**Kick-off: knuckle steering servo for 1/10 drift cars**

Drivers of two-wheel-drive 1/10 drift cars want more lock and quicker steering than a chassis servo gives through its links. We will make a steering servo whose case is itself the front wheel's knuckle. It is sold singly with the loose hardware needed to fit it, 2,000 a year. One version must serve left and right wheels.

**Performance**
- 0.235 N·m at 6 V, in moves lasting seconds, and 462°/s unloaded at 6 V.
- Supply 4.8 to 6.0 V, 1 A at most. It must survive being held stalled.
- At least 70° of lock each way.
- Wheel load 0.4 kg, a quarter of the car, with the wheel's centre plane 20 mm outboard of the steering axis.
- At most 38 mm long, 20 mm wide and 38 mm high, without the lead and the loose hardware. At most 30 g with wheel bearings.
- Dry indoor tracks with fine dust.

**It must fit**
- Lower arm: M3 ball stud with 4 mm of thread. Trail must be adjustable by at least 1.5 mm each way.
- Upper arm: M3 turnbuckle, swinging 8° down and 20° up at any steering angle.
- Wheel: 5 × 10 × 4 mm bearings, changed by hand; 12 mm hex hub with a 2 mm drive pin; M4 nut.
- Receiver: three-pole servo plug, 2.54 mm pitch; pulse-width or serial signal.

**Money**
Works cost about €70. Tooling €12,000 in all.

**Shop**
We are a model-car parts maker with sheet-metal work, plastics moulding, turning, milling and electronics assembly. Suppliers nearby cast, stamp, forge, print, mould rubber, harden, plate, cut fine gears (module 0.3 and up) and grind (bores from 3 mm).

---

**What the wheel asks of the case**

The wheel load is 0.4 × 9.81 = 3.9 N. At 20 mm from the steering axis it tips the knuckle with 78 N·mm. Lower ball and upper hinge sit more than 30 mm apart, so each resists with at most 2.6 N sideways. The steering torque of 0.235 N·m is the harder load, and it sizes gears, post and hinge.

In the car the upper arm holds the post still and the case turns round it with the wheel. The post is therefore both output shaft and kingpin.

**Where the motor can go**

The axle crosses the case under the post, 13.9 mm above the underside. A coreless motor of 10 × 12 mm could lie beneath it, above the ball stud. Even tucked between the wheel bearings, that stacks 6.4 mm of stud boss, 10 mm of motor, 3 mm of axle tube radius and the 20.6 mm from axle to post top: 40.0 mm before any clearance, against a limit of 38.

So the motor stands upright behind the axle, and the control board upright in front of it. The case becomes 32.0 × 16.6 × 27.6 mm, with the post reaching 34.5 mm.

**No seam through a wheel bearing**

Splitting the case at axle height would be simple to machine, but each bearing seat would then depend on two parts lining up. I use three layers. The middle one holds both wheel bearings in whole bores, between seams at 8.3 and 20.8 mm. The seats are alike, so the axle enters from either side and one version serves both wheels.

Die casting needs three dies. At perhaps €10,000 each they exceed the tooling budget, and the bearing seats would still need machining. The three parts are milled from 6061-T6 and anodised. Four M1.6 × 18 screws clamp the stack, two from above and two from below, and two spigots on the cover act as dowels.

**236 to 1 inside a 15 mm width**

The motor runs at 18,700 rpm free and gives 2.4 mN·m at stall. 462°/s is 77 rpm, so the ratio may not exceed 243. With 4% electrical loss and 88% per mesh over five meshes, the torque needs at least 193. I choose 8:24, 9:24, 9:24, 9:23 and 9:39, which is 236:1.

Four meshes would still need 170:1 for the torque. With 9:39 at the output, the other three would average 3.4:1, so wheels of about 31 teeth, 9.7 mm across at module 0.3. Beside the post, with its axis 7.2 mm away, such a wheel would reach within 2.4 mm of the steering axis and cut into the 6 mm lower bearing. Five meshes keep that wheel to 7.26 mm. The first and third gears share an axis to save length.

The output mesh carries 0.235 / 0.00585 = 40 N. I estimate its flank pressure at about 1,500 MPa, to be confirmed by endurance test, so the wheels and the later pinions are case-hardened 16MnCr5. Bores under 3 mm can't be ground after hardening here. These pinions are therefore made in one with their pivots. Five pivots are 0.97 mm and run in bought bronze bushes; the sixth is 0.77 mm and stands in a socket in the first gear's pin. The first pinion, the least loaded of the four gears, is pre-tempered 42CrMo4 on a bronze pin. The motor pinion is brass.

A hob can't run out against a wheel, so each wheel is a separate piece, pressed onto its pinion's toothed stub.

**The post as kingpin**

A sealed 5 × 9 × 3 bearing in the cover and a 3 × 6 × 2 bearing in the deck carry the shaft, 5.0 mm apart between centres. The output gear sits between them, cupped over the lower one.

The gear is pressed on a 4.5 mm seat, which grips over 2.0 mm between the lead-ins, with 0.02 mm of interference. Its 6 mm hub gives about 200 MPa of pressure, which at a friction of 0.12 holds roughly 1.5 N·m. With bore and seat both ground to grade 6, a chance pair may have as little as 0.004 mm left, which holds about 0.3 N·m, hardly more than the motor's own 0.287 N·m. Gears and shafts are therefore gauged, sorted into a smaller and a larger half and paired like with like, which leaves 0.008 to 0.016 mm and holds about 0.6 to 1.2 N·m.

A potentiometer would have to fit between shaft foot and axle tube, which is 2.2 mm, and would limit the turn. A magnet in the shaft's foot over an angle chip fits there and reads the full circle. The shaft is stainless 303, which doesn't disturb the field. The steel lower bearing does weaken it, so the field at the chip has to be measured before release.

**A hinge that passes the steering torque**

The post ends in a 3.4 mm tab, pinned to a fork on the turnbuckle. A hardened sleeve passes through both. The fork's cheeks are centred 5.8 mm apart, so each eye takes 0.235 / 0.0058 = 41 N, or 6 MPa over its 2.2 mm width. Glass-filled nylon, good for about 100 MPa when moist, carries that, and it takes only one small mould.

The hinge lies 4.5 mm above the gear housing. With the ball stud in an outer hole the case leans as it steers, by up to arctan (4 / 32.1) = 7.1° however near the ball sits. At 70° of lock the fork can then point 8 + 7.1 × sin 70° = 14.7° down toward the housing. A straight fork would strike the housing's nose, so the shank is raised 1.5 mm. Its underside then passes the nose's edge, 10.7 mm out, at 10.7 × tan 14.7° + 1.1 / cos 14.7° = 3.9 mm below the hinge, which leaves about 0.6 mm. With the hinge only 3.0 mm above the housing it would strike by up to 1.0 mm. Toward the rear the housing reaches only 8.0 mm out, so the other outer hole leaves more.

The high hinge has its price at the post's bearings: 2.6 N, 6.7 mm above the centre of the upper one, puts 6.1 N on it and 3.5 N on the lower one. The output mesh presses harder, with about 10 N on the upper and 33 N on the lower.

**Trail and axle**

Three blind M3 holes, 4 mm apart under the post, set the trail. The hinge stays put, so the axle shifts by less than the stud: with a ball 10 mm below the case, an outer hole sets it 4 × 18.2 / 42.1 = 1.7 mm off the steering axis. In an outer hole the true steering axis leans, and the fork rolls up to about 4° on its turnbuckle. The adjustment is simple, but wear of the fork's moulded thread stays open: it has to be tested, and may call for a metal insert.

The axle is 42CrMo4 bar tempered to 40 HRC. At the drive-pin hole, 9.9 mm inboard of the wheel plane, 3.9 N gives about 8 MPa, and at the thread's root about 9 MPa. Tripled for the notches, that is under 30 MPa, against a fatigue limit of about 400 MPa. The rest is margin for kerbs.

**Stall, supply and wires**

At stall the motor takes 0.8 A, nearly 5 W, which a case this small can't shed for long. A shunt lets the controller fold a stall back to 0.3 A. With 7.5 Ω in the winding that is 0.7 W, and about 0.11 N·m at the post.

Two wires run past the stud boss to the motor, and four to the sensor board, with a loop so that the control board can be drawn out for soldering. The lead leaves through a rubber grommet, which also presses the control board against its groove and slot.

**Keeping dust out**

The upper bearing's rubber seals close the post. A thin aluminium tube lines the axle tunnel, so that dust passing a wheel bearing doesn't reach the boards. The case isn't waterproof.

**Building and opening it**

Bushes, pin and lower bearing go into the middle case first, then sensor board and axle tube. The motor comes from below with its pinion fitted: 3.24 mm across, it passes the 3.5 mm nose hole. The four gears drop in from above in order, then the shaft with its upper bearing and gear, then the cover. Control board and grommet go up together, and the bottom case closes over them. Neutral is stored in the closed servo, so the magnet may lie at any angle.

Wheel bearings slide in by hand. To free the sensor board, the axle tube is drifted out from the left.

**Check against the brief**

- Torque: 0.287 N·m calculated at stall at 6 V with a cold winding. About 55 K of warming brings it down to 0.235, so moves lasting seconds are to be tested. At 4.8 V about 0.23 N·m.
- Speed: 475°/s calculated, only 3% in hand, and that before drag in gears and seals; to be tested. If it falls short, the ratio must come down toward 193, which leaves the torque less room for warming.
- Supply range: the motor bridge and a 3.3 V regulator run from 4.8 to 6.0 V; to be tested at both ends.
- Current: met at stall, with 0.8 A for the motor and 0.02 A for the electronics. A sudden reversal at speed would draw nearly 2 × 0.8 = 1.6 A, so the controller caps the motor at 0.9 A by the shunt's reading, 0.92 A in all, which makes reversals a little slower; to be tested.
- Held stall: depends on the controller's fold-back; to be tested.
- Lock: met, with no stop over a full turn.
- Wheel load: met at the axle; case, bearings and kerb blows to be tested.
- Size: met, 33.0 × 16.6 × 34.5 mm with grommet and post, against 38 × 20 × 38.
- Mass: budget 23.1 g with wheel bearings. My piece-by-piece estimate is nearer 26 g, and the lead adds 2 to 3 g. At 28 to 29 g the limit of 30 isn't surely kept; to be weighed, and the case milled thinner if it is over.
- Dust: to be tested.
- Trail: met, at least 1.7 mm each way with a ball up to 10 mm below the case. Stud thread: met, 4 mm.
- Turnbuckle swing: met with the stud in any of the three holes. The tightest is the one farthest from the lead, where about 0.6 mm is left between fork and housing at full droop and 70° of lock, and 0.5 mm at the worst angle, near 80°. Upward, the tab's corner turns within 3.6 mm of the hinge, in a 5.0 mm throat.
- Bearings, hub, nut, plug, signal, left and right: met in the hardware; firmware is separate work.
- Cost: not costed. Works cost and tooling have to be quoted against €70 and €12,000 before release. Milled cases, bought bushes and only two small moulds serve it.

Weak spots: coarse teeth and five meshes give an estimated 0.9° of play at the post, and the hinge adds about 0.35°. There is no clutch, so a knock of about 1.5 N·m may break teeth. About 1.2 N·m slips the output gear on its shaft with the most interference that sorting leaves, and about 0.6 N·m with the least. Kerb blows have to show whether that slip saves the teeth; if not, a clutch is needed. The deck is only 0.4 mm thick between the lower bearing and the last wheel's room, and its stress under the bearing's load is still to be worked out. Without an axle fitted, the wheel bearings can slide out.

design.py (build123d, millimetres) builds the pieces and their assembly, and ends with product, the parts list, where each made piece names the folder of its shop programs. Its other words: bodies: what moves as one, the first standing still; joins: how the copies of a body hold; joints: a tree, each at 0 in the pose drawn; couples: gears, screws, belts and cables; cables: drawn only; order: each copy with the way it comes from, and how far; show: about six seconds of the product at work; comes_out: pulls right out; beside: lies by the product; part_of: the larger machine; yearly: how many are made in a year; spec: the ratings, loads, sizes and flows of such a product; drives: what moves each axis; tools: tool points with their payload; tolerances: datums, sizes and fits that matter, by piece. Part 1 of 2:

FILE: design.py
"""Steering servo that is the wheel knuckle of a 1/10 drift car, with the hardware that is packed with it.

x runs across the case, y from the lead end to the rear, z up; the steering axis is x = y = 0.
In the car the fork holds the post and the case turns with the wheel; on the bench the case stands and the post turns.
"""

import math

from build123d import *


# Case, outside
CASE_L, CASE_W, CASE_H = 32.0, 16.6, 27.6
FRONT = -12.4
REAR, SIDE = FRONT + CASE_L, CASE_W / 2
FRONT_R, REAR_R = 1.5, 5.0
KEEL_H, KEEL_CHAMFER = 5.0, 2.3  # the keel is the lower part of the bottom case, round at all four corners
LOW_SEAM, HIGH_SEAM, SEAM_CHAMFER = 8.3, 20.8, 0.15
FLANGE_TOP, STEP_TOP = 22.0, 23.5
STEP_BLEND, HOUSING_CHAMFER = 0.5, 0.8
CASE = [(SIDE, FRONT, FRONT_R), (SIDE, REAR, REAR_R)]
KEEL = [(SIDE, FRONT, REAR_R), (SIDE, REAR, REAR_R)]
STEP = [(7.0, -12.2, 0.6), (6.7, 10.1, 1.0), (3.6, 13.2, 1.0)]
HOUSING = [(4.5, -11.2, 2.0), (4.5, -5.4, 4.0), (5.7, -1.6, 2.0), (5.7, 5.4, 1.2), (2.5, 8.6, 1.2)]
SCALLOP_R = 1.6

# Case screws, M1.6: two go down from the cover, two go up from the keel
SCREW_D, SCREW_PITCH, SCREW_CORE, SCREW_CLEAR = 1.6, 0.35, 1.25, 1.7
CASE_SCREW_L, CASE_HEAD_D, CASE_HEAD_H = 18.0, 2.8, 0.85
FRONT_SCREW_X, FRONT_SCREW_Y = 6.5, -6.3
FRONT_SCREWS = [(s * FRONT_SCREW_X, FRONT_SCREW_Y) for s in (1, -1)]
REAR_SCREW_X, REAR_SCREW_Y, REAR_SEAT, REAR_COUNTERBORE = 5.9, 16.1, 2.1, 3.0
REAR_SCREWS = [(s * REAR_SCREW_X, REAR_SCREW_Y) for s in (1, -1)]
FRONT_TAP_END, FRONT_HOLE_END, REAR_TAP_END, REAR_HOLE_END = 3.45, 2.85, 20.65, 21.2
SPIGOT_D, SPIGOT_PLAY, SPIGOT_END, SPIGOT_HOLE_END, SPIGOT_BOSS_R = 3.0, 0.02, 17.6, 14.4, 1.9  # the cover's two tapped spigots are its dowels
SMALL_SCREW_L, SMALL_HEAD_D, SMALL_HEAD_H = 3.0, 2.4, 0.5  # motor and sensor screws

# Case, inside
WALL, CORNER, LEAD_IN, THIN_LEAD_IN = 0.8, 1.55, 0.3, 0.15  # the thin lead-in is for walls under 0.7
IN_SIDE, IN_FRONT, IN_REAR, IN_REAR_R = SIDE - WALL, FRONT + WALL, REAR - WALL, REAR_R - WALL
POST_X, POST_FRONT, POST_REAR = FRONT_SCREW_X - 1.6, FRONT_SCREW_Y - 1.6, FRONT_SCREW_Y + 1.6  # metal round the front screws
LIP_H, LIP_PLAY = 0.6, 0.05
WELL_UNDER, WELL_FLOOR, DECK_UNDER, DECK_LOW, DECK_TOP = 14.7, 15.9, 17.8, 18.6, 19.5
BOSS_TOP, BOSS_D, TONGUE_TOP, TONGUE_W = 21.3, 7.4, 20.1, 3.0
WELL_FRONT, CHANNEL_X, SEAT_WALL_Y = 5.4, 3.3, 5.7
SENSOR_RECESS_TOP, SENSOR_RECESS_FRONT, SENSOR_RECESS_REAR = 18.7, -4.6, 2.8
HANGER_END, HANGER_D, GEAR_CEILING, NOSE_CEILING = 19.6, 3.4, 22.95, 26.8  # the hanger is the cover's boss for the second gear
NOSE_X, NOSE_FRONT, NOSE_REAR = 3.7, -10.4, -5.3
GEAR_ROOM_D, WHEEL_ROOM_D, PINION_ROOM_D, COLLAR_HOLE = 12.4, 7.6, 3.9, 6.3
STUD_BOSS_TOP, BOSS_LEVEL, TRAY_FLOOR, SUMP_FLOOR = 6.4, 4.4, 2.5, 0.8
RIB_X, RIB_FRONT, RIB_REAR = 6.7, 6.8, 10.2
SPIGOT_BOSS_X, SPIGOT_BOSS_Y = REAR_SCREW_X - SPIGOT_BOSS_R, REAR_SCREW_Y - SPIGOT_BOSS_R
AROUND_SPIGOTS = [(IN_SIDE, SPIGOT_BOSS_Y, CORNER), (SPIGOT_BOSS_X, SPIGOT_BOSS_Y, SPIGOT_BOSS_R), (SPIGOT_BOSS_X, IN_REAR, CORNER)]
CAVITY_FRONT = [(IN_SIDE, IN_FRONT, CORNER), (IN_SIDE, POST_FRONT, CORNER), (5.3, POST_FRONT, 1.0), (CHANNEL_X, -SEAT_WALL_Y, 1.0)]
CAVITY = [*CAVITY_FRONT, (CHANNEL_X, SEAT_WALL_Y, 1.0), (IN_SIDE, SEAT_WALL_Y, CORNER), (IN_SIDE, IN_REAR, IN_REAR_R)]
BOARD_BAY = [*CAVITY_FRONT, (CHANNEL_X, WELL_FRONT - WALL, CORNER)]
SENSOR_RECESS = [(CHANNEL_X, SENSOR_RECESS_FRONT, CORNER), (CHANNEL_X, SENSOR_RECESS_REAR, CORNER)]
DECK_POCKET = [(IN_SIDE, IN_FRONT, CORNER), (IN_SIDE, POST_FRONT, CORNER), (POST_X, POST_FRONT, 1.0), (POST_X, POST_REAR, 1.0), (IN_SIDE, POST_REAR, CORNER), *AROUND_SPIGOTS]
FRONT_POCKET = DECK_POCKET[:2]
GEAR_WELL = [(IN_SIDE, WELL_FRONT, CORNER), *AROUND_SPIGOTS]
LIP = [(IN_SIDE - LIP_PLAY, IN_FRONT + LIP_PLAY, CORNER), (IN_SIDE - LIP_PLAY, POST_FRONT - LIP_PLAY, CORNER)]
NOSE = [(NOSE_X, NOSE_FRONT, CORNER), (NOSE_X, NOSE_REAR, CORNER)]
TRAY_FRONT = [(POST_X, IN_FRONT, CORNER), (POST_X, POST_REAR, 1.0), (IN_SIDE, POST_REAR, CORNER), (IN_SIDE, RIB_FRONT - 1.4, CORNER), (RIB_X, RIB_FRONT, 1.0),
              (RIB_X, RIB_REAR, 1.0), (IN_SIDE, RIB_REAR + 1.4, CORNER)]
UPPER_TRAY = [*TRAY_FRONT, (IN_SIDE, IN_REAR, IN_REAR_R)]
LOWER_TRAY = [*TRAY_FRONT, (IN_SIDE, 13.9, CORNER), (3.7, 13.9, 2.2), (3.7, IN_REAR, CORNER)]

# Three M3 holes for the lower arm's ball stud, which set the trail; with the stud in an outer one, the fork rolls up to 4 degrees on its turnbuckle
STUD_D, STUD_CORE, STUD_PITCH, STUD_TAP, STUD_HOLE, STUD_BOSS_W, STUD_BOSS_R = 3.0, 2.5, 4.0, 4.8, 5.6, 4.4, 2.1  # full thread for 4 mm of stud
STUDS = [(0, k * STUD_PITCH) for k in (-1, 0, 1)]
SUMP = [(STUD_BOSS_W / 2, STUD_PITCH + STUD_BOSS_W / 2, STUD_BOSS_R), (STUD_BOSS_W / 2, -STUD_PITCH, CORNER), (5.8, -STUD_PITCH, CORNER), (5.8, 12.8, CORNER), (3.0, 16.8, CORNER)]

# Bearings as (bore, outside, width); all slip into H7 seats
WHEEL_BEARING = (5.0, 10.0, 4.0)
UPPER_BEARING, LOWER_BEARING = (5.0, 9.0, 3.0), (3.0, 6.0, 2.0)  # MR95-2RS, whose rubber seals shut the gearbox at the post, and MR63
AXLE_Z, RELIEF_D, RELIEF_DEPTH = 13.9, 8.4, 0.4
SEAT_FLOOR_X = SIDE - WHEEL_BEARING[2]
UPPER_BEARING_Z, LOWER_BEARING_Z, CHIP_HOLE = 23.9, 19.4, 5.0
PRESS, KNURL, END_PLAY = 0.02, 0.08, 0.1  # interference of a plain and of a knurled press fit; the end play of the shaft and of each gear
PIN_PRESS, TUBE_PRESS = 0.03, 0.04  # interference of the first pin and the axle tube, which are turned h8 for H7 holes
WHEEL_SEAT_D = WHEEL_BEARING[1] + 0.008  # the middle of H7: the bearings go in and come out by hand

# The axle tube keeps dust from the boards. A short land under its flange holds it, and a drift from the other side frees the sensor board
TUBE_D, TUBE_PLAY, TUBE_BORE, TUBE_FLANGE_D, TUBE_FLANGE_T = 6.0, 0.03, 5.3, 6.8, 0.2
TUBE_L, TUBE_LAND = 2 * (SEAT_FLOOR_X - RELIEF_DEPTH), 0.8

# Output shaft
POST_D, POST_TOP, POST_CHAMFER, TAB_T, TAB_CHAMFER = 5.3, 34.5, 0.5, 3.4, 0.3
HINGE_Z, HINGE_D = 32.1, 3.0  # so high that the drooping fork clears the housing with the ball stud in an outer hole
COLLAR_D, COLLAR_TOP = 5.9, 27.5
SHAFT_FOOT, NECK_D, GEAR_SEAT_Z, GEAR_SEAT_D = 19.1, 3.6, 21.6, 4.5
SHAFT_LEAD_INS = (0.2, 0.2, 0.1)  # of the journal, the gear's seat and the upper bearing's seat
NECK_Z, COLLAR_Z = LOWER_BEARING_Z + LOWER_BEARING[2], UPPER_BEARING_Z + UPPER_BEARING[2]
MAGNET_D, MAGNET_H, MAGNET_POCKET = 2.0, 1.0, 2.05

# Gear train, five meshes: 8 : 24, two of 9 : 24, 9 : 23, and 9 : 39 at the output; 236.2 : 1 in all
MODULE = 0.3
MOTOR_TEETH, PINION_TEETH, WHEEL_TEETH, FINAL_TEETH, OUTPUT_TEETH = 8, 9, 24, 23, 39
SHIFT, PRESSURE_ANGLE, PINION_TIP_D = 0.4, 20, 3.5  # pinions are shifted out, wheels in
PINION_BACKLASH, WHEEL_BACKLASH, FINAL_BACKLASH, OUTPUT_BACKLASH = 0.01, 0.03, 0.02, 0.01  # most in the fast meshes, whose play hardly reaches the post
MOTOR_CENTRES = MODULE * (MOTOR_TEETH + WHEEL_TEETH) / 2
CENTRES, FINAL_CENTRES, OUTPUT_CENTRES = (MODULE * (PINION_TEETH + teeth) / 2 for teeth in (WHEEL_TEETH, FINAL_TEETH, OUTPUT_TEETH))
WHEEL_T, FINAL_WHEEL_T, WHEEL_BORE, GEAR_LEAD_IN = 0.6, 1.2, 3.0, 0.1
STUB_D = WHEEL_BORE + PRESS  # the pinions' toothed stubs, ground h6, in bores ground H6
LEVELS = [16.1, 17.1, 18.0, 18.9]  # the undersides of the four wheels
OUTPUT_GEAR_Z, OUTPUT_FACE, HUB_D, CUP_D = 20.4, 2.3, 6.0, 9.0  # the output gear is cupped over the lower bearing
MOTOR_PINION_Z, MOTOR_PINION_L = 15.65, 1.2
MOTOR_AT, FOURTH_GEAR_ANGLE, SECOND_GEAR_ANGLE = (-1.6, 11.3), 99, 121

# The first gear turns on a bronze pin; the other three are cut on hardened arbors, whose pivots run in bronze
BUSH_BORE, BUSH_D, BUSH_L, LONG_BUSH_L, BUSH_DRILL, DRILL_BEYOND = 1.0, 2.0, 1.2, 2.0, 1.85, 0.6
BUSH_CLOSURE, PIVOT_PLAY = 0.01, 0.02  # a bush's bore closes as it is pressed in, onto a mandrel that sizes it; the play is what is left then
PIVOT_D = BUSH_BORE - BUSH_CLOSURE - PIVOT_PLAY
PIVOT_L, PIVOT_BEYOND, SHANK_D, SHOULDER_H, LOWER_CONE, UPPER_CONE = 1.1, 0.4, 1.6, 0.1, 0.15, 0.25
PINION_BORE, PIN_SOCKET_D, PIN_SOCKET_L, PIN_PLAY = 1.4, 0.8, 1.3, 0.03  # the third gear stands in a socket in the pin's top, clear of the first
PIN_FOOT, PIN_FLANGE_D, PIN_TOP = WELL_UNDER + 0.1, 2.4, LEVELS[2] - SHOULDER_H
SMALL_PINION_L = PIN_TOP - END_PLAY - LEVELS[0]
# Each arbor as (lower pivot, the face that it stands on, its wheel's level, its wheel's thickness, the face of its upper bush, that bush's length)
ARBORS = [(PIVOT_D, WELL_FLOOR, LEVELS[1], WHEEL_T, HANGER_END, BUSH_L),
          (PIN_SOCKET_D - PIN_PLAY, PIN_TOP, LEVELS[2], WHEEL_T, HIGH_SEAM, BUSH_L),
          (PIVOT_D, WELL_FLOOR, LEVELS[3], FINAL_WHEEL_T, GEAR_CEILING, LONG_BUSH_L)]

# Coreless motor
MOTOR_D, MOTOR_L, MOTOR_SHAFT_D, MOTOR_NOSE_D, MOTOR_NOSE_H = 10.0, 12.0, 1.0, 3.5, 0.8
MOTOR_SCREW_R, MOTOR_SCREW_ANGLES, MOTOR_THREAD_L = 3.5, (110, 230, 350), 2.7  # the third tapped hole lies under the first gear, and stays empty
MOTOR_SEAT, MOTOR_COUNTERBORE, MOTOR_POCKET_D = WELL_FLOOR - 0.4, 2.6, 10.3
TAG_X, TAG_W, TAG_T, TAG_L = 3.0, 1.0, 0.2, 1.3

# Boards
CONTROL_T, CONTROL_BACK, SLOT_L, SLOT_W, GROOVE_FLOOR = 1.0, -8.5, 6.6, 1.1, 1.5
CONTROL_Y, SLOT_Y, TAB_X = CONTROL_BACK - CONTROL_T / 2, CONTROL_BACK - SLOT_W / 2, 2.7  # the grommet presses the board against the rear wall of groove and slot
CONTROL_BOARD = [(TAB_X, GROOVE_FLOOR, 0.4), (TAB_X, 3.3, 0.5), (4.5, 3.3, 0.5), (4.5, 9.0, 0.5), (6.9, 9.0, 0.5), (6.9, 17.7, 0.5), (TAB_X, 17.7, 0.3), (TAB_X, 19.2, 0.4)]
SENSOR_T, SENSOR_SCREW_Y, SENSOR_PLAY = 0.8, -6.3, 0.05
SENSOR_Z = DECK_UNDER - SENSOR_T
SENSOR_BOARD = [(CHANNEL_X - SENSOR_PLAY, -8.3, 1.0), (CHANNEL_X - SENSOR_PLAY, 3.7, 1.0)]
SENSOR_WIRE_D, SENSOR_WIRE_X, SENSOR_WIRE_Y, SENSOR_WIRE_Z = 0.5, (-2.0, -0.9, 0.2, 1.3), -3.9, 10.4
# The sensor's wires as (y, z): a loop under the axle tube lets the control board come out of the case while it is soldered
SENSOR_WIRE_RUN = [(SENSOR_WIRE_Y, SENSOR_Z + SENSOR_T / 2), (SENSOR_WIRE_Y, AXLE_Z), (-2.4, 10.9), (1.2, 10.2), (2.4, 9.7), (2.9, 8.5), (2.4, 7.3), (1.2, 6.8), (-2.8, 7.7), (-5.8, 9.7), (CONTROL_Y, SENSOR_WIRE_Z)]
MOTOR_WIRE_D, MOTOR_WIRE_X, MOTOR_WIRE_Z, SUMP_WIRE_X, SUMP_WIRE_Z = 0.7, 3.2, 4.6, 3.8, 1.8

# Grommet and lead
GROMMET_W, GROMMET_H, GROMMET_R, GROMMET_T, GROMMET_EDGE, GROMMET_Z = 4.2, 6.4, 1.0, 1.0, 0.4, 6.2
NOTCH_W, NOTCH_H, INNER_FLANGE_T, SQUEEZE = 3.0, 5.2, 0.8, 0.15  # the case squeezes the neck so much a side
SPOUT_W, SPOUT_SQUEEZE = 2.0, 0.2  # a spout carries the lead up to the control board, and presses on it
CORE_D, LEAD_L = 1.15, 330
LEAD_SLOT_W, LEAD_SLOT_H = 1.05, 3.35  # under the size of the lead, which is bonded in, and which the squeezed neck grips
# The lead's middle core as (x, y, z, lean of the ribbon), from the board to the bench
LEAD_RUN = [(0, CONTROL_BACK, GROMMET_Z, 0), (0, -11, GROMMET_Z, 0), (0, FRONT - GROMMET_T, GROMMET_Z, 0), (-0.2, -16.5, 6.0, 0), (-0.9, -20, 5.4, 0), (-1.7, -23.5, 4.5, 10), (-3.2, -27, 3.8, 25),
            (-5.6, -30.2, 2.9, 40), (-8.7, -32.8, 2.0, 45), (-12.4, -34.6, 1.4, 50), (-17, -35.3, 1.3, 55), (-26, -35.3, 1.3, 55), (-38, -35.3, 1.6, 30), (-47, -35.3, 1.8, 0)]
COIL_RADII, CURL_R, CURL_ANGLE = (20.1, 19.4, 18.7, 18.0), 8, 135  # half turns of the rest
PLUG_L, PLUG_W, PLUG_T, PLUG_PITCH, PLUG_ENTRY = 14.0, 7.9, 2.6, 2.54, 3.0

AXLE_D, AXLE_PLAY, JOURNAL_L, AXLE_HEAD_D, AXLE_HEAD_H, AXLE_HEAD_BEVEL = WHEEL_BEARING[0], 0.02, 21.0, 6.8, 1.5, 0.6
AXLE_THREAD_D, AXLE_THREAD_L, HUB_PIN_D, HUB_PIN_AT = 4.0, 12.5, 2.0, 18.4  # M4 wheel nut; 2 mm pin of a 12 mm hex hub
FORK_PLAY = 0.2  # the moulded cheeks swing clear of the tab's flats, and the sleeve carries the steering torque
FORK_W, FORK_H, FORK_L, FORK_GAP, FORK_THROAT = 8.0, 5.2, 15.5, TAB_T + FORK_PLAY, 5.0
FORK_SHOULDER, FORK_NECK, FORK_RISE = 5.4, 7.7, 1.5
FORK_SHANK_D, FORK_BLEND, FORK_BEVEL, THROAT_CHAMFER = 6.0, 2.0, 0.4, 0.8
FORK_PILOT_D, FORK_PILOT_L = 2.6, 7.5  # the M3 turnbuckle forms its own thread
FORK_HOLE, SLEEVE_D, SLEEVE_BORE = HINGE_D - 0.03, HINGE_D - 0.01, 2.1  # the sleeve is tight in the fork and turns in the tab
SLEEVE_L, SLEEVE_CHAMFER = FORK_W + FORK_PLAY, 0.2  # longer than the fork is wide, so that the nut can't pinch it
HINGE_SCREW_D, HINGE_SCREW_L, HINGE_HEAD_D, HINGE_HEAD_H, NUT_AF, NUT_H = 2.0, 10.0, 4.0, 1.6, 4.0, 1.6

UP = (Align.CENTER, Align.CENTER, Align.MIN)
DOWN = (Align.CENTER, Align.CENTER, Align.MAX)
UNDERSIDE = Plane((0, 0, 0), z_dir=(0, 0, -1))


def toward(start, distance, degrees):
    return (start[0] + distance * math.cos(math.radians(degrees)), start[1] + distance * math.sin(math.radians(degrees)))


def bearing_of(start, end):
    return math.degrees(math.atan2(end[1] - start[1], end[0] - start[0]))


def apex(a, b, from_a, from_b):
    """The point to the right of the line from a to b that lies so far from each."""
    base = math.dist(a, b)
    return toward(a, from_a, bearing_of(a, b) - math.degrees(math.acos((base**2 + from_a**2 - from_b**2) / (2 * base * from_a))))


def meshed(wheel_at, wheel_angle, wheel_teeth, pinion_at, pinion_teeth=PINION_TEETH):
    """The angle at which a pinion's gap meets its wheel's tooth."""
    line = bearing_of(wheel_at, pinion_at)
    return (line + 180 + ((line - wheel_angle) * wheel_teeth - 180) / pinion_teeth) % (360 / pinion_teeth)


FOURTH_GEAR_AT = toward((0, 0), OUTPUT_CENTRES, FOURTH_GEAR_ANGLE)
FIRST_PIN_AT = apex(FOURTH_GEAR_AT, MOTOR_AT, FINAL_CENTRES, MOTOR_CENTRES)
SECOND_GEAR_AT = toward(FIRST_PIN_AT, CENTRES, SECOND_GEAR_ANGLE)
GEARS_AT = [FIRST_PIN_AT, SECOND_GEAR_AT, FIRST_PIN_AT, FOURTH_GEAR_AT]  # the first and the third gear share an axis
DECK_BUSHES, DECK_HOLES = [SECOND_GEAR_AT, FOURTH_GEAR_AT], [FIRST_PIN_AT, SECOND_GEAR_AT, FOURTH_GEAR_AT]
COVER_BUSHES = [(at, face, length) for at, (*_, face, length) in zip(GEARS_AT[1:], ARBORS)]
GEAR_TURNS = [meshed((0, 0), 0, OUTPUT_TEETH, FOURTH_GEAR_AT)]
for stage, teeth in ((2, FINAL_TEETH), (1, WHEEL_TEETH), (0, WHEEL_TEETH)):
    GEAR_TURNS.insert(0, meshed(GEARS_AT[stage + 1], GEAR_TURNS[0], teeth, GEARS_AT[stage]))
MOTOR_TURN = meshed(FIRST_PIN_AT, GEAR_TURNS[0], WHEEL_TEETH, MOTOR_AT, MOTOR_TEETH)
MOTOR_THREADS = [toward((0, 0), MOTOR_SCREW_R, angle) for angle in MOTOR_SCREW_ANGLES]
MOTOR_SCREWS = [(MOTOR_AT[0] + x, MOTOR_AT[1] + y) for x, y in MOTOR_THREADS[:2]]


def level(z):
    return Plane.XY.offset(z)


def outline(half):
    """A symmetric outline from the corners (x, y, radius) of its right half."""
    corners = [*half, *[(-x, y, radius) for x, y, radius in reversed(half)]]
    with BuildSketch() as shape:
        Polygon(*[c[:2] for c in corners], align=None)
        for x, y, radius in corners:
            if radius:
                fillet(shape.vertices().sort_by_distance((x, y, 0))[0], radius)
    return shape.sketch


def bearing_boss():
    """The deck's boss for the lower bearing, with a tongue for the sensor screw."""
    half = math.sqrt(BOSS_D**2 - TONGUE_W**2) / 2
    with BuildSketch() as shape:
        Circle(BOSS_D / 2)
        SlotCenterPoint((0, SENSOR_SCREW_Y / 2), (0, SENSOR_SCREW_Y), TONGUE_W)
        fillet([shape.vertices().sort_by_distance((s * TONGUE_W / 2, -half, 0))[0] for s in (1, -1)], CORNER)
    return shape.sketch


def gear_room():
    """The room in the cover for the output gear and its pinion, open to the nose."""
    with BuildSketch() as shape:
        Circle(GEAR_ROOM_D / 2)
        SlotCenterPoint(toward((0, 0), OUTPUT_CENTRES / 2, FOURTH_GEAR_ANGLE), FOURTH_GEAR_AT, PINION_ROOM_D)
        add(outline([NOSE[0], (NOSE_X, 0, CORNER)]))
    return shape.sketch


def stud_boss():
    with BuildSketch() as shape:
        RectangleRounded(STUD_BOSS_W, 2 * STUD_PITCH + STUD_BOSS_W, STUD_BOSS_R)
    return shape.sketch


def board_slot():
    with BuildSketch() as shape:
        with Locations((0, SLOT_Y)):
            SlotOverall(SLOT_L, SLOT_W)
    return shape.sketch


def lip_bars():
    """Two bars across the bottom case, of which the tray leaves the ends."""
    with BuildSketch() as shape:
        add(outline(LIP))
        with Locations((0, (RIB_FRONT + RIB_REAR) / 2)):
            RectangleRounded(2 * (IN_SIDE - LIP_PLAY), 2.4, 0.5)
    return shape.sketch


def between_lips():
    """What is cut from the bars, to leave four pads that centre the bottom case in the middle case."""
    with BuildSketch() as shape:
        add(outline(UPPER_TRAY))
        with Locations((0, (POST_FRONT + IN_FRONT) / 2)):
            Rectangle(2 * (POST_X + 0.2), CASE_W / 2)
    return shape.sketch


def grommet_notch():
    """The notch in the front wall, as seen from the front, with a lead-in at each side of the seam."""
    x, half = NOTCH_W / 2, NOTCH_H / 2
    side = [(x, GROMMET_Z - half), (x, LOW_SEAM - LEAD_IN), (x + LEAD_IN, LOW_SEAM), (x, LOW_SEAM + LEAD_IN), (x, GROMMET_Z + half)]
    with BuildSketch(Plane.XZ.offset(-FRONT)) as shape:
        Polygon(*side, *[(-x, z) for x, z in reversed(side)], align=None)
    return shape.sketch


def rim(part, at, z):
    """The edges at height z of the hole or slot round a place."""
    wires = [wire for face in part.faces().filter_by(Plane.XY).filter_by_position(Axis.Z, z - 0.01, z + 0.01) for wire in face.inner_wires()]
    return min(wires, key=lambda wire: (wire.bounding_box().center() - Vector(*at, z)).length).edges()


def tip_d(teeth, shift):
    return MODULE * (teeth + 2 + 2 * shift)


def gear_outline(teeth, shift, backlash):
    """Involute spur teeth, the first on the x axis."""
    alpha = math.radians(PRESSURE_ANGLE)
    pitch_r, tip_r, root_r = MODULE * teeth / 2, tip_d(teeth, shift) / 2, MODULE * (teeth / 2 - 1.25 + shift)
    base_r, thickness = pitch_r * math.cos(alpha), MODULE * (math.pi / 2 + 2 * shift * math.tan(alpha)) - backlash
    foot_r = max(base_r, root_r)

    def flank(r, middle, side):
        roll = math.acos(min(base_r / r, 1))
        return toward((0, 0), r, middle + side * math.degrees(thickness / 2 / pitch_r + math.tan(alpha) - alpha - math.tan(roll) + roll))

    with BuildSketch() as shape:
        with BuildLine():
            for k in range(teeth):
                middle = 360 * k / teeth
                for side in (-1, 1):
                    ThreePointArc(*[flank(r, middle, side) for r in (foot_r, (foot_r + tip_r) / 2, tip_r)])
                    if foot_r > root_r:
                        Line(flank(root_r, middle, side), flank(foot_r, middle, side))
                ThreePointArc(flank(tip_r, middle, -1), toward((0, 0), tip_r, middle), flank(tip_r, middle, 1))
                ThreePointArc(flank(root_r, middle, 1), toward((0, 0), root_r, middle + 180 / teeth), flank(root_r, middle + 360 / teeth, -1))
        make_face()
    return shape.sketch


def tooth_gaps():
    """What the hob takes from a 9-tooth pinion's blank."""
    with BuildSketch() as shape:
        Circle(PINION_TIP_D)
        add(gear_outline(PINION_TEETH, SHIFT, PINION_BACKLASH), mode=Mode.SUBTRACT)
    return shape.sketch


def half_section(points):
    """The section (radius, z) of a turned piece."""
    with BuildSketch(Plane.XZ) as shape:
        Polygon(*points, align=None)
    return shape.sketch


def stepped(steps):
    """The section of a turned piece from its steps (diameter, from, to)."""
    return half_section([(0, steps[0][1]), *[(d / 2, z) for d, a, b in steps for z in (a, b)], (0, steps[-1][2])])


def circle_at(part, d, z):
    return [e for e in part.edges().filter_by(GeomType.CIRCLE) if math.dist((e.radius, e.arc_center.Z), (d / 2, z)) < 1e-4]


def make_bottom_case():
    with BuildPart() as case:
        extrude(outline(KEEL), KEEL_H)
        chamfer(case.edges().group_by(Axis.Z)[0], KEEL_CHAMFER)
        extrude(level(KEEL_H) * outline(CASE), LOW_SEAM - KEEL_H)
        chamfer(case.edges().group_by(Axis.Z)[-1], SEAM_CHAMFER)
        extrude(level(LOW_SEAM) * lip_bars(), LIP_H)
        chamfer(case.edges().group_by(Axis.Z)[-1], LEAD_IN)
        extrude(level(LOW_SEAM) * between_lips(), LIP_H, mode=Mode.SUBTRACT)
        # trays for board, wires and motor, round the stud boss
        extrude(level(BOSS_LEVEL) * outline(UPPER_TRAY), LOW_SEAM - BOSS_LEVEL, mode=Mode.SUBTRACT)
        extrude(level(TRAY_FLOOR) * outline(LOWER_TRAY), BOSS_LEVEL - TRAY_FLOOR, mode=Mode.SUBTRACT)
        extrude(level(TRAY_FLOOR) * stud_boss(), STUD_BOSS_TOP - TRAY_FLOOR)
        extrude(level(GROOVE_FLOOR) * board_slot(), TRAY_FLOOR - GROOVE_FLOOR, mode=Mode.SUBTRACT)
        chamfer(rim(case, (0, SLOT_Y), TRAY_FLOOR), LEAD_IN)
        extrude(level(SUMP_FLOOR) * outline(SUMP), BOSS_LEVEL - SUMP_FLOOR, dir=(0, 0, 1), mode=Mode.SUBTRACT)
        with Locations((*MOTOR_AT, TRAY_FLOOR)):
            Cylinder(MOTOR_POCKET_D / 2, BOSS_LEVEL - TRAY_FLOOR, align=UP, mode=Mode.SUBTRACT)
        extrude(grommet_notch(), 2 * WALL, both=True, mode=Mode.SUBTRACT)
        with Locations(*STUDS):
            Cylinder(STUD_D / 2, STUD_TAP, align=UP, mode=Mode.SUBTRACT)
            Cylinder(STUD_CORE / 2, STUD_HOLE, align=UP, mode=Mode.SUBTRACT)
        with Locations(*[(x, y, LOW_SEAM) for x, y in FRONT_SCREWS]):
            Cylinder(SCREW_D / 2, LOW_SEAM - FRONT_TAP_END, align=DOWN, mode=Mode.SUBTRACT)
            Cylinder(SCREW_CORE / 2, LOW_SEAM - FRONT_HOLE_END, align=DOWN, mode=Mode.SUBTRACT)
        with Locations(*REAR_SCREWS):
            Cylinder(SCREW_CLEAR / 2, BOSS_LEVEL, align=UP, mode=Mode.SUBTRACT)
            Cylinder(REAR_COUNTERBORE / 2, REAR_SEAT, align=UP, mode=Mode.SUBTRACT)
    return case.part


def make_middle_case():
    with BuildPart() as case:
        extrude(level(LOW_SEAM) * outline(CASE), HIGH_SEAM - LOW_SEAM)
        chamfer(case.edges().group_by(Axis.Z)[0] + case.edges().group_by(Axis.Z)[-1], SEAM_CHAMFER)
        # under the deck: boards and motor
        extrude(level(LOW_SEAM) * outline(CAVITY), WELL_UNDER - LOW_SEAM, mode=Mode.SUBTRACT)
        extrude(level(WELL_UNDER) * outline(BOARD_BAY), DECK_UNDER - WELL_UNDER, mode=Mode.SUBTRACT)
        extrude(level(DECK_UNDER) * outline(SENSOR_RECESS), SENSOR_RECESS_TOP - DECK_UNDER, mode=Mode.SUBTRACT)
        extrude(grommet_notch(), 2 * WALL, both=True, mode=Mode.SUBTRACT)
        # on the deck: gears and the lower shaft bearing
        extrude(level(DECK_TOP) * outline(DECK_POCKET), HIGH_SEAM - DECK_TOP, mode=Mode.SUBTRACT)
        extrude(level(DECK_LOW) * outline(FRONT_POCKET), DECK_TOP - DECK_LOW, mode=Mode.SUBTRACT)
        extrude(level(WELL_FLOOR) * outline(GEAR_WELL), DECK_TOP - WELL_FLOOR, mode=Mode.SUBTRACT)
        extrude(level(DECK_TOP) * bearing_boss(), BOSS_TOP - DECK_TOP)
        with BuildSketch(level(TONGUE_TOP)):  # the tongue lies under the output gear
            add(bearing_boss())
            Circle(BOSS_D / 2, mode=Mode.SUBTRACT)
        extrude(amount=BOSS_TOP - TONGUE_TOP, mode=Mode.SUBTRACT)
        with Locations((*FOURTH_GEAR_AT, DECK_LOW)):
            Cylinder(WHEEL_ROOM_D / 2, BOSS_TOP - DECK_LOW, align=UP, mode=Mode.SUBTRACT)
        extrude(level(DECK_UNDER) * board_slot(), DECK_LOW - DECK_UNDER, mode=Mode.SUBTRACT)
        chamfer(rim(case, (0, SLOT_Y), DECK_UNDER), LEAD_IN)
        with Locations((0, 0, BOSS_TOP)):
            CounterSinkHole(LOWER_BEARING[1] / 2, LOWER_BEARING[1] / 2 + THIN_LEAD_IN, BOSS_TOP - LOWER_BEARING_Z, 90)
            Hole(CHIP_HOLE / 2, BOSS_TOP - DECK_UNDER)
        with Locations((0, SENSOR_SCREW_Y, DECK_UNDER)):
            Cylinder(SCREW_D / 2, TONGUE_TOP - DECK_UNDER, align=UP, mode=Mode.SUBTRACT)
        with Locations(level(WELL_FLOOR)):
            with Locations(*DECK_HOLES):
                CounterSinkHole(BUSH_D / 2, BUSH_D / 2 + GEAR_LEAD_IN, WELL_FLOOR - WELL_UNDER, 90)
            with Locations(MOTOR_AT):
                Hole(MOTOR_NOSE_D / 2, WELL_FLOOR - WELL_UNDER)
            with Locations(*MOTOR_SCREWS):
                Hole(SCREW_CLEAR / 2, WELL_FLOOR - WELL_UNDER)
                Hole(MOTOR_COUNTERBORE / 2, WELL_FLOOR - MOTOR_SEAT)
        chamfer(rim(case, MOTOR_AT, WELL_UNDER), THIN_LEAD_IN)
        with Locations(level(HIGH_SEAM)):
            with Locations(*FRONT_SCREWS):
                Hole(SCREW_CLEAR / 2, HIGH_SEAM - LOW_SEAM)
            with Locations(*REAR_SCREWS):
                CounterSinkHole(SPIGOT_D / 2, SPIGOT_D / 2 + THIN_LEAD_IN, HIGH_SEAM - SPIGOT_HOLE_END, 90)
        # two like seats for the wheel bearings, relieved for the inner rings
        with Locations(*[Plane((s * SIDE, 0, AXLE_Z), z_dir=(s, 0, 0)) for s in (1, -1)]):
            CounterSinkHole(WHEEL_SEAT_D / 2, WHEEL_SEAT_D / 2 + THIN_LEAD_IN, WHEEL_BEARING[2], 90)
            Hole(RELIEF_D / 2, WHEEL_BEARING[2] + RELIEF_DEPTH)
            Hole(TUBE_D / 2, SIDE)
    return case.part


def make_top_cover():
    with BuildPart() as cover:
        extrude(level(HIGH_SEAM) * outline(CASE), FLANGE_TOP - HIGH_SEAM)
        chamfer(cover.edges().group_by(Axis.Z)[0] + cover.edges().group_by(Axis.Z)[-1], SEAM_CHAMFER)
        extrude(level(FLANGE_TOP) * outline(STEP), STEP_TOP - FLANGE_TOP)
        fillet(cover.edges().group_by(Axis.Z)[-1], STEP_BLEND)
        extrude(level(STEP_TOP) * outline(HOUSING), CASE_H - STEP_TOP)
        chamfer(cover.edges().group_by(Axis.Z)[-1], HOUSING_CHAMFER)
        with Locations(*[(x, y, FLANGE_TOP) for x, y in FRONT_SCREWS]):
            Cylinder(SCALLOP_R, STEP_TOP - FLANGE_TOP, align=UP, mode=Mode.SUBTRACT)
            Hole(SCREW_CLEAR / 2, FLANGE_TOP - HIGH_SEAM)
        # a lip at the front and two spigots at the rear locate it on the middle case
        extrude(level(HIGH_SEAM) * outline(LIP), -LIP_H)
        chamfer(cover.edges().group_by(Axis.Z)[0], LEAD_IN)
        with Locations(*[(x, y, SPIGOT_END) for x, y in REAR_SCREWS]):
            Cylinder((SPIGOT_D - SPIGOT_PLAY) / 2, HIGH_SEAM - SPIGOT_END, align=UP)
        chamfer(cover.edges().group_by(Axis.Z)[0], LEAD_IN)
        with Locations(*[(x, y, SPIGOT_END) for x, y in REAR_SCREWS]):
            Cylinder(SCREW_D / 2, REAR_TAP_END - SPIGOT_END, align=UP, mode=Mode.SUBTRACT)
            Cylinder(SCREW_CORE / 2, REAR_HOLE_END - SPIGOT_END, align=UP, mode=Mode.SUBTRACT)
        # room for the output gear, and seats for the upper bearing and the three bushes
        for room, ceiling in ((gear_room(), GEAR_CEILING), (outline(NOSE), NOSE_CEILING)):
            extrude(level(ceiling) * room, SPIGOT_END - ceiling, mode=Mode.SUBTRACT)
        with Locations(Plane((0, 0, GEAR_CEILING), z_dir=(0, 0, -1))):
            CounterSinkHole(UPPER_BEARING[1] / 2, UPPER_BEARING[1] / 2 + LEAD_IN, COLLAR_Z + END_PLAY - GEAR_CEILING, 90)
            Hole(COLLAR_HOLE / 2, CASE_H - GEAR_CEILING)
        with Locations((*SECOND_GEAR_AT, HANGER_END)):
            Cylinder(HANGER_D / 2, HIGH_SEAM - HANGER_END, align=UP)
        for at, face, length in COVER_BUSHES:
            with Locations(Plane((*at, face), z_dir=(0, 0, -1))):
                CounterSinkHole(BUSH_D / 2, BUSH_D / 2 + GEAR_LEAD_IN, length, 90)
                Hole(BUSH_DRILL / 2, length + DRILL_BEYOND)
    return cover.part


def tube_profile():
    """The axle tube's outside as (diameter, z): lead-in, body, a ramp up to the land, and the flange."""
    body, land = TUBE_D - TUBE_PLAY, TUBE_L - TUBE_LAND
    return [(body - 2 * THIN_LEAD_IN, 0), (body, THIN_LEAD_IN), (body, land - LEAD_IN), (TUBE_D + TUBE_PRESS, land), (TUBE_D + TUBE_PRESS, TUBE_L), (TUBE_FLANGE_D, TUBE_L), (TUBE_FLANGE_D, TUBE_L + TUBE_FLANGE_T)]


def make_axle_tube():
    with BuildPart() as tube:
        revolve(half_section([(TUBE_BORE / 2, 0), *[(d / 2, z) for d, z in tube_profile()], (TUBE_BORE / 2, TUBE_L + TUBE_FLANGE_T)]), Axis.Z)
    return tube.part


def shaft_steps():
    """The output shaft from its foot upward, as (diameter, from, to) over the foot."""
    sizes = [LOWER_BEARING[0], NECK_D, GEAR_SEAT_D + PRESS, UPPER_BEARING[0], COLLAR_D, POST_D]
    ends = [SHAFT_FOOT, NECK_Z, GEAR_SEAT_Z, UPPER_BEARING_Z, COLLAR_Z, COLLAR_TOP, POST_TOP]
    return [(d, a - SHAFT_FOOT, b - SHAFT_FOOT) for d, a, b in zip(sizes, ends, ends[1:])]


def make_output_shaft():
    top, flats = POST_TOP - SHAFT_FOOT, COLLAR_TOP - SHAFT_FOOT
    journal, _, seat, upper, *_ = shaft_steps()
    with BuildPart() as shaft:
        revolve(stepped(shaft_steps()), Axis.Z)
        for (d, start, _), lead_in in zip((journal, seat, upper), SHAFT_LEAD_INS):
            chamfer(circle_at(shaft, d, start), lead_in)
        chamfer(shaft.edges().group_by(Axis.Z)[-1], POST_CHAMFER)
        # the tab: two flats with bevelled tips, and the hole for the hinge sleeve
        with BuildSketch(Plane.YZ):
            Polygon((TAB_T / 2, flats), (POST_D, flats), (POST_D, top), (TAB_T / 2 - TAB_CHAMFER, top), (TAB_T / 2, top - TAB_CHAMFER), align=None)
            mirror(about=Plane.YZ)
        extrude(amount=POST_D, both=True, mode=Mode.SUBTRACT)
        with Locations(Plane.XZ), Locations((0, HINGE_Z - SHAFT_FOOT)):
            Hole(HINGE_D / 2, POST_D)
        Cylinder(MAGNET_POCKET / 2, MAGNET_H, align=UP, mode=Mode.SUBTRACT)
    return shaft.part


def make_output_gear():
    with BuildPart() as gear:
        extrude(gear_outline(OUTPUT_TEETH, -SHIFT, OUTPUT_BACKLASH), OUTPUT_FACE)
        Cylinder(HUB_D / 2, UPPER_BEARING_Z - OUTPUT_GEAR_Z, align=UP)  # bears on the upper bearing's inner ring
        Cylinder(CUP_D / 2, GEAR_SEAT_Z - OUTPUT_GEAR_Z, align=UP, mode=Mode.SUBTRACT)
        with Locations((0, 0, UPPER_BEARING_Z - OUTPUT_GEAR_Z)):
            CounterSinkHole(GEAR_SEAT_D / 2, GEAR_SEAT_D / 2 + GEAR_LEAD_IN, counter_sink_angle=90)
    return gear.part


def plain_wheel(teeth, thickness, backlash):
    with BuildPart() as wheel:
        extrude(gear_outline(teeth, -SHIFT, backlash), thickness)
        with Locations((0, 0, thickness)):
            CounterSinkHole(WHEEL_BORE / 2, WHEEL_BORE / 2 + GEAR_LEAD_IN, counter_sink_angle=90)
    return wheel.part


def make_gear_wheel():
    return plain_wheel(WHEEL_TEETH, WHEEL_T, WHEEL_BACKLASH)


def make_final_wheel():
    return plain_wheel(FINAL_TEETH, FINAL_WHEEL_T, FINAL_BACKLASH)


def make_small_pinion():
    """Its teeth are turned down at the lower end to a stub, which is pressed into the wheel."""
    with BuildPart() as pinion:
        revolve(stepped([(STUB_D, 0, WHEEL_T), (PINION_TIP_D, WHEEL_T, SMALL_PINION_L)]), Axis.Z)
        chamfer(circle_at(pinion, STUB_D, 0), GEAR_LEAD_IN)
        with Locations(UNDERSIDE):
            CounterSinkHole(PINION_BORE / 2, PINION_BORE / 2 + GEAR_LEAD_IN, counter_sink_angle=90)
        extrude(tooth_gaps(), SMALL_PINION_L, mode=Mode.SUBTRACT)
    return pinion.part


def arbor_steps(k):
    """Arbor k from its foot upward, as (diameter, from, to) over its wheel's underside: pivot, shank, stub, teeth, shoulder, pivot."""
    pivot_d, stand, wheel_z, wheel_t, bush_face, bush_l = ARBORS[k]
    shoulder = bush_face - END_PLAY
    sizes = [pivot_d, SHANK_D, STUB_D, PINION_TIP_D, SHANK_D, PIVOT_D]
    ends = [stand - PIVOT_L, stand, wheel_z, wheel_z + wheel_t, shoulder - SHOULDER_H, shoulder, shoulder + bush_l + PIVOT_BEYOND]
    return [(d, a - wheel_z, b - wheel_z) for d, a, b in zip(sizes, ends, ends[1:])]


def arbor(k):
    """A pinion in one with its pivots, whose coned tips find their bushes."""
    _, _, teeth_end = arbor_steps(k)[3]
    with BuildPart() as pinion:
        revolve(stepped(arbor_steps(k)), Axis.Z)
        chamfer(pinion.edges().group_by(Axis.Z)[0], LOWER_CONE)
        chamfer(pinion.edges().group_by(Axis.Z)[-1], UPPER_CONE)
        chamfer(circle_at(pinion, STUB_D, 0), GEAR_LEAD_IN)
        extrude(tooth_gaps(), teeth_end, mode=Mode.SUBTRACT)
    return pinion.part


def make_second_pinion():
    return arbor(0)


def make_third_pinion():
    return arbor(1)


def make_final_pinion():
    return arbor(2)


def make_motor_pinion():
    with BuildPart() as pinion:
        extrude(gear_outline(MOTOR_TEETH, SHIFT, PINION_BACKLASH), MOTOR_PINION_L)
        with Locations(UNDERSIDE):
            CounterSinkHole(MOTOR_SHAFT_D / 2, MOTOR_SHAFT_D / 2 + GEAR_LEAD_IN, counter_sink_angle=90)
    return pinion.part


def pin_steps():
    """The first pin from its foot upward, as (diameter, from, to): foot, the flange that the first gear stands on, journal."""
    sizes, ends = [BUSH_D + PIN_PRESS, PIN_FLANGE_D, PINION_BORE - PIN_PLAY], [PIN_FOOT, WELL_FLOOR, LEVELS[0], PIN_TOP]
    return [(d, a - PIN_FOOT, b - PIN_FOOT) for d, a, b in zip(sizes, ends, ends[1:])]


def make_first_pin():
    foot, flange, journal = pin_steps()
    with BuildPart() as pin:
        revolve(stepped(pin_steps()), Axis.Z)
        for d, z in ((foot[0], 0), (flange[0], flange[2]), (journal[0], journal[2])):
            chamfer(circle_at(pin, d, z), GEAR_LEAD_IN)
        with Locations((0, 0, journal[2])):
            Hole(PIN_SOCKET_D / 2, PIN_SOCKET_L)
    return pin.part


def make_control_board():
    with BuildPart() as board:
        extrude(outline(CONTROL_BOARD), CONTROL_T)
    return board.part


def make_sensor_board():
    with BuildPart() as board:
        extrude(outline(SENSOR_BOARD), SENSOR_T)
        with Locations((0, SENSOR_SCREW_Y)):
            Hole(SCREW_CLEAR / 2)
    return board.part


def make_grommet():
    """z points out of the case, from the outside of its wall; y is up."""
    reach = CONTROL_BACK - CONTROL_T + SPOUT_SQUEEZE - FRONT
    with BuildPart() as grommet:
        with BuildSketch():
            RectangleRounded(GROMMET_W, GROMMET_H, GROMMET_R)
        extrude(amount=GROMMET_T)
        fillet(grommet.edges().group_by(Axis.Z)[-1], GROMMET_EDGE)
        with BuildSketch():
            RectangleRounded(NOTCH_W + 2 * SQUEEZE, NOTCH_H + 2 * SQUEEZE, 0.3)
        extrude(amount=-WALL)
        with BuildSketch(level(-WALL)):
            RectangleRounded(GROMMET_W, GROMMET_H, GROMMET_R)
        extrude(amount=-INNER_FLANGE_T)
        with BuildSketch(level(-WALL)):
            RectangleRounded(SPOUT_W, NOTCH_H, 0.5)
        extrude(amount=WALL - reach)
        with BuildSketch():
            SlotOverall(LEAD_SLOT_H, LEAD_SLOT_W, rotation=90)
        extrude(amount=reach, both=True, mode=Mode.SUBTRACT)
    return grommet.part


def axle_profile():
    """The axle as (diameter, z), from the thread's end to the head's underside at z = 0. The journal runs out in a cone, so that the thread's root has no notch."""
    d, end = AXLE_D - AXLE_PLAY, JOURNAL_L + AXLE_THREAD_L
    return [(AXLE_THREAD_D - 1, end), (AXLE_THREAD_D, end - 0.5), (AXLE_THREAD_D, JOURNAL_L + (d - AXLE_THREAD_D) / 2), (d, JOURNAL_L), (d, 0), (AXLE_HEAD_D, 0)]


def make_axle():
    with BuildPart() as axle:
        revolve(half_section([(0, JOURNAL_L + AXLE_THREAD_L), *[(d / 2, z) for d, z in axle_profile()], (AXLE_HEAD_D / 2, -AXLE_HEAD_H), (0, -AXLE_HEAD_H)]), Axis.Z)
        chamfer(axle.edges().group_by(Axis.Z)[0], AXLE_HEAD_BEVEL)
        with Locations(Plane.YZ), Locations((0, HUB_PIN_AT)):
            Hole(HUB_PIN_D / 2, AXLE_D)
    return axle.part


def make_fork():
    """The hinge is the y axis; the shank, round with two flats, points along x."""
    r, knee = FORK_H / 2, (FORK_SHOULDER, FORK_RISE)
    flat, gap = math.sqrt(FORK_SHANK_D**2 - FORK_H**2) / 2, FORK_GAP / 2
    with BuildPart() as fork:
        with BuildSketch(Plane.YZ.offset(FORK_THROAT)):
            with Locations((0, FORK_RISE)):
                Circle(FORK_SHANK_D / 2)
        extrude(amount=FORK_L - FORK_THROAT)
        chamfer(fork.edges().group_by(Axis.X)[-1], FORK_BEVEL)
        # the cheeks, blended into the shank's flats
        extrude(Rot(0, 0, -90) * outline([(FORK_W / 2, -r, 0), (FORK_W / 2, FORK_SHOULDER, FORK_BLEND), (flat, FORK_NECK, FORK_BLEND), (flat, FORK_NECK + FORK_BLEND, 0)]), FORK_H, both=True)
        # cranked from the eyes up to the shank
        with BuildSketch(Plane.XZ):
            SlotCenterPoint((knee[0] / 2, knee[1] / 2), knee, FORK_H)
            SlotCenterPoint((FORK_L, FORK_RISE), knee, FORK_H)
        extrude(amount=FORK_W, both=True, mode=Mode.INTERSECT)
        with BuildSketch():
            Polygon((-FORK_H, -gap), (FORK_THROAT - THROAT_CHAMFER, -gap), (FORK_THROAT, THROAT_CHAMFER - gap), (FORK_THROAT, gap - THROAT_CHAMFER), (FORK_THROAT - THROAT_CHAMFER, gap), (-FORK_H, gap), align=None)
        extrude(amount=FORK_H, both=True, mode=Mode.SUBTRACT)
        with Locations(Plane.XZ):
            Hole(FORK_HOLE / 2, FORK_W)
        with Locations(Plane.YZ.offset(FORK_L)), Locations((0, FORK_RISE)):
            Hole(FORK_PILOT_D / 2, FORK_PILOT_L)
    return fork.part


def make_hinge_sleeve():
    with BuildPart() as sleeve:
        Cylinder(SLEEVE_D / 2, SLEEVE_L, align=UP)
        chamfer(sleeve.edges().filter_by(GeomType.CIRCLE), SLEEVE_CHAMFER)
        Cylinder(SLEEVE_BORE / 2, SLEEVE_L, align=UP, mode=Mode.SUBTRACT)
    return sleeve.part

# Bought parts


def make_motor():
    """The front face lies on z = 0."""
    with BuildPart() as can:
        Cylinder(MOTOR_D / 2, MOTOR_L, align=DOWN)
        fillet(can.edges().filter_by(GeomType.CIRCLE), 0.3)
        Cylinder(MOTOR_NOSE_D / 2, MOTOR_NOSE_H, align=UP)
        chamfer(can.edges().group_by(Axis.Z)[-1], LEAD_IN)
        with Locations((0, 0, MOTOR_NOSE_H)):
            Hole(MOTOR_SHAFT_D / 2 + 0.02, MOTOR_L)
        with Locations(*MOTOR_THREADS):
            Cylinder(SCREW_D / 2, MOTOR_THREAD_L, align=DOWN, mode=Mode.SUBTRACT)
        with Locations((0, 0, -MOTOR_L)), GridLocations(2 * TAG_X, 0, 2, 1):
            Box(TAG_W, TAG_T, TAG_L, align=DOWN)
    return can.part


def make_motor_shaft():
    with BuildPart() as shaft:
        with Locations((0, 0, MOTOR_PINION_Z + MOTOR_PINION_L - WELL_UNDER)):
            Cylinder(MOTOR_SHAFT_D / 2, MOTOR_L + 1.6, align=DOWN)
            Cylinder((MOTOR_SHAFT_D + KNURL) / 2, MOTOR_PINION_L, align=DOWN)  # knurled for the pinion
    return shaft.part


def race_d(bearing):
    return bearing[0] + 0.28 * (bearing[1] - bearing[0])


def inner_ring(bearing):
    with BuildPart() as ring:
        Cylinder(race_d(bearing) / 2, bearing[2], align=UP)
        Cylinder(bearing[0] / 2, bearing[2], align=UP, mode=Mode.SUBTRACT)
        chamfer(ring.edges().filter_by(GeomType.CIRCLE).group_by(SortBy.RADIUS)[0], 0.08)
    return ring.part


def outer_ring(bearing):
    """With the balls and the cage or shields, which lie a little inside its faces."""
    bore, outside, width = bearing
    with BuildPart() as ring:
        Cylinder(outside / 2, width, align=UP)
        chamfer(ring.edges().filter_by(GeomType.CIRCLE), 0.1)
        Cylinder(race_d(bearing) / 2 + 0.03, width, align=UP, mode=Mode.SUBTRACT)
        with Locations((0, 0, 0), (0, 0, width)):
            Cylinder((outside - 0.25 * (outside - bore)) / 2, 0.3, mode=Mode.SUBTRACT)
    return ring.part


def bush(length):
    with BuildPart() as ring:
        Cylinder((BUSH_D + PRESS) / 2, length, align=UP)
        Cylinder(BUSH_BORE / 2, length, align=UP, mode=Mode.SUBTRACT)
        chamfer(ring.edges().filter_by(GeomType.CIRCLE), GEAR_LEAD_IN)
    return ring.part


def make_magnet():
    with BuildPart() as magnet:
        Cylinder(MAGNET_D / 2, MAGNET_H, align=UP)
    return magnet.part


def pan_screw(d, length, head_d, head_h):
    with BuildPart() as screw:
        Cylinder(head_d / 2, head_h, align=UP)
        fillet(screw.edges().group_by(Axis.Z)[-1], 0.6 * head_h)
        Cylinder(d / 2, length, align=DOWN)
        chamfer(screw.edges().group_by(Axis.Z)[0], 0.1 * d)
        for plane in (Plane.XZ, Plane.YZ):  # cross recess
            with BuildSketch(plane):
                Polygon((-0.55 * d, head_h), (-0.15 * d, head_h - 0.5 * d), (0.15 * d, head_h - 0.5 * d), (0.55 * d, head_h), align=None)
            extrude(amount=0.12 * d, both=True, mode=Mode.SUBTRACT)
    return screw.part


def make_hinge_nut():
    with BuildPart() as nut:
        with BuildSketch():
            RegularPolygon(NUT_AF / 2, 6, major_radius=False)
            Circle(HINGE_SCREW_D / 2, mode=Mode.SUBTRACT)
        extrude(amount=NUT_H)
    return nut.part


def make_plug():
    """The cores enter at x = 0; a rib on the signal side keys it."""
    with BuildPart() as plug:
        Box(PLUG_L, PLUG_W, PLUG_T, align=(Align.MIN, Align.CENTER, Align.CENTER))
        with Locations((PLUG_L, PLUG_W / 2, PLUG_T / 2)):
            Box(PLUG_L - 3, 1.0, 0.8, align=(Align.MAX, Align.MIN, Align.MAX))
        with GridLocations(0, PLUG_PITCH, 1, 3):
            Box(PLUG_L - 1, 1.8, 1.8, align=(Align.MIN, Align.CENTER, Align.CENTER), mode=Mode.SUBTRACT)
            Box(2 * PLUG_L, 0.9, 0.9, mode=Mode.SUBTRACT)
            with Locations((PLUG_L - 5.5, 0, PLUG_T / 2)):
                Box(3.0, 1.4, 1.0, mode=Mode.SUBTRACT)  # latch windows
    return plug.part


def make_plug_contacts():
    with BuildPart() as contact:
        with Locations((PLUG_ENTRY, 0, 0)):
            Box(PLUG_L - 1 - PLUG_ENTRY, 1.8, 1.8, align=(Align.MIN, Align.CENTER, Align.CENTER))
        with Locations((PLUG_L, 0, 0)):
            Box(PLUG_L, 0.7, 0.7, mode=Mode.SUBTRACT)
    return contact.part


def lead_way():
    """The lead's middle core as (point, heading, lean, spacing of the cores): out over the bench, round in a coil, and flat into the plug."""
    way = []
    for k, (x, y, z, lean) in enumerate(LEAD_RUN):
        way.append(((x, y, z), bearing_of(LEAD_RUN[max(k - 1, 0)], LEAD_RUN[min(k + 1, len(LEAD_RUN) - 1)]), lean, CORE_D))
    at, heading, height = LEAD_RUN[-1][:2], 180, LEAD_RUN[-1][2]
    run = sum(math.dist(a[:3], b[:3]) for a, b in zip(LEAD_RUN, LEAD_RUN[1:]))
    for radius, angle, steps in [*[(r, 180, 6) for r in COIL_RADII], (CURL_R, CURL_ANGLE, 3)]:
        centre = toward(at, radius, heading - 90)
        for k in range(1, steps + 1):
            heading -= angle / steps
            at, twist = toward(centre, radius, heading + 90), k / steps * (radius == CURL_R)
            way.append(((*at, height + (PLUG_T / 2 - height) * twist), heading, 90 * twist, CORE_D))
        run += radius * math.radians(angle)
    tail = LEAD_L - run
    return way + [((*toward(at, d, heading), PLUG_T / 2), heading, 90, PLUG_PITCH) for d in (tail, tail + PLUG_ENTRY / 2, tail + PLUG_ENTRY)]


def core_way(k):
    """Core k of the ribbon: 1 lies on top, -1 underneath."""
    return [(*toward(p, k * gap * math.sin(math.radians(lean)), heading + 90), p[2] + k * gap * math.cos(math.radians(lean))) for p, heading, lean, gap in lead_way()]


def cable(d, finish, points, first=None, last=None):
    ways = [Vector(b) - Vector(a) for a, b in zip([points[0], *points], [*points[1:], points[-1]])]
    ways[0], ways[-1] = Vector(first or ways[0]), Vector(last or ways[-1])
    return {"d": d, "finish": finish, "through": [["case", [round(v, 3) for v in p], [round(v, 3) for v in w.normalized()]] for p, w in zip(points, ways)]}


def thread(male, d, pitch, start, end):
    return {"male": male, "d": d, "pitch": pitch, "from": list(start), "to": list(end)}


if __name__ == "__main__":
    wheel, short_bush, fork, contact = make_gear_wheel(), bush(BUSH_L), make_fork(), make_plug_contacts()
    wheel_inner, wheel_outer = inner_ring(WHEEL_BEARING), outer_ring(WHEEL_BEARING)
    case_screw, small_screw = pan_screw(SCREW_D, CASE_SCREW_L, CASE_HEAD_D, CASE_HEAD_H), pan_screw(SCREW_D, SMALL_SCREW_L, SMALL_HEAD_D, SMALL_HEAD_H)
    gears = [Location((*at, z), (0, 0, turn)) for at, z, turn in zip(GEARS_AT, LEVELS, GEAR_TURNS)]
    bushes = [Location((*at, WELL_UNDER)) for at in DECK_BUSHES] + [Location((*at, face)) for at, face, _ in COVER_BUSHES]
    wheel_seats = [Location((s * SEAT_FLOOR_X, 0, AXLE_Z), (0, s * 90, 0)) for s in (1, -1)]
    plug = Location(lead_way()[-3][0], (0, 0, lead_way()[-3][1]))
    axle_tilt = math.atan2(AXLE_HEAD_D - AXLE_THREAD_D, 2 * (JOURNAL_L + AXLE_THREAD_L - 0.5))
    axle = Location((-33, 13, AXLE_HEAD_D / 2 * math.cos(axle_tilt)), (0, -90 - math.degrees(axle_tilt), 0))
    forks = [Location((x, 24, FORK_RISE + FORK_H / 2), (0, 180, 0)) for x in (-34, -55)]
    sleeve, screw = Location((-42, 31.5, SLEEVE_D / 2), (0, 90, 0)), Location((-48, 32, HINGE_HEAD_D / 2), (0, 90, 0))
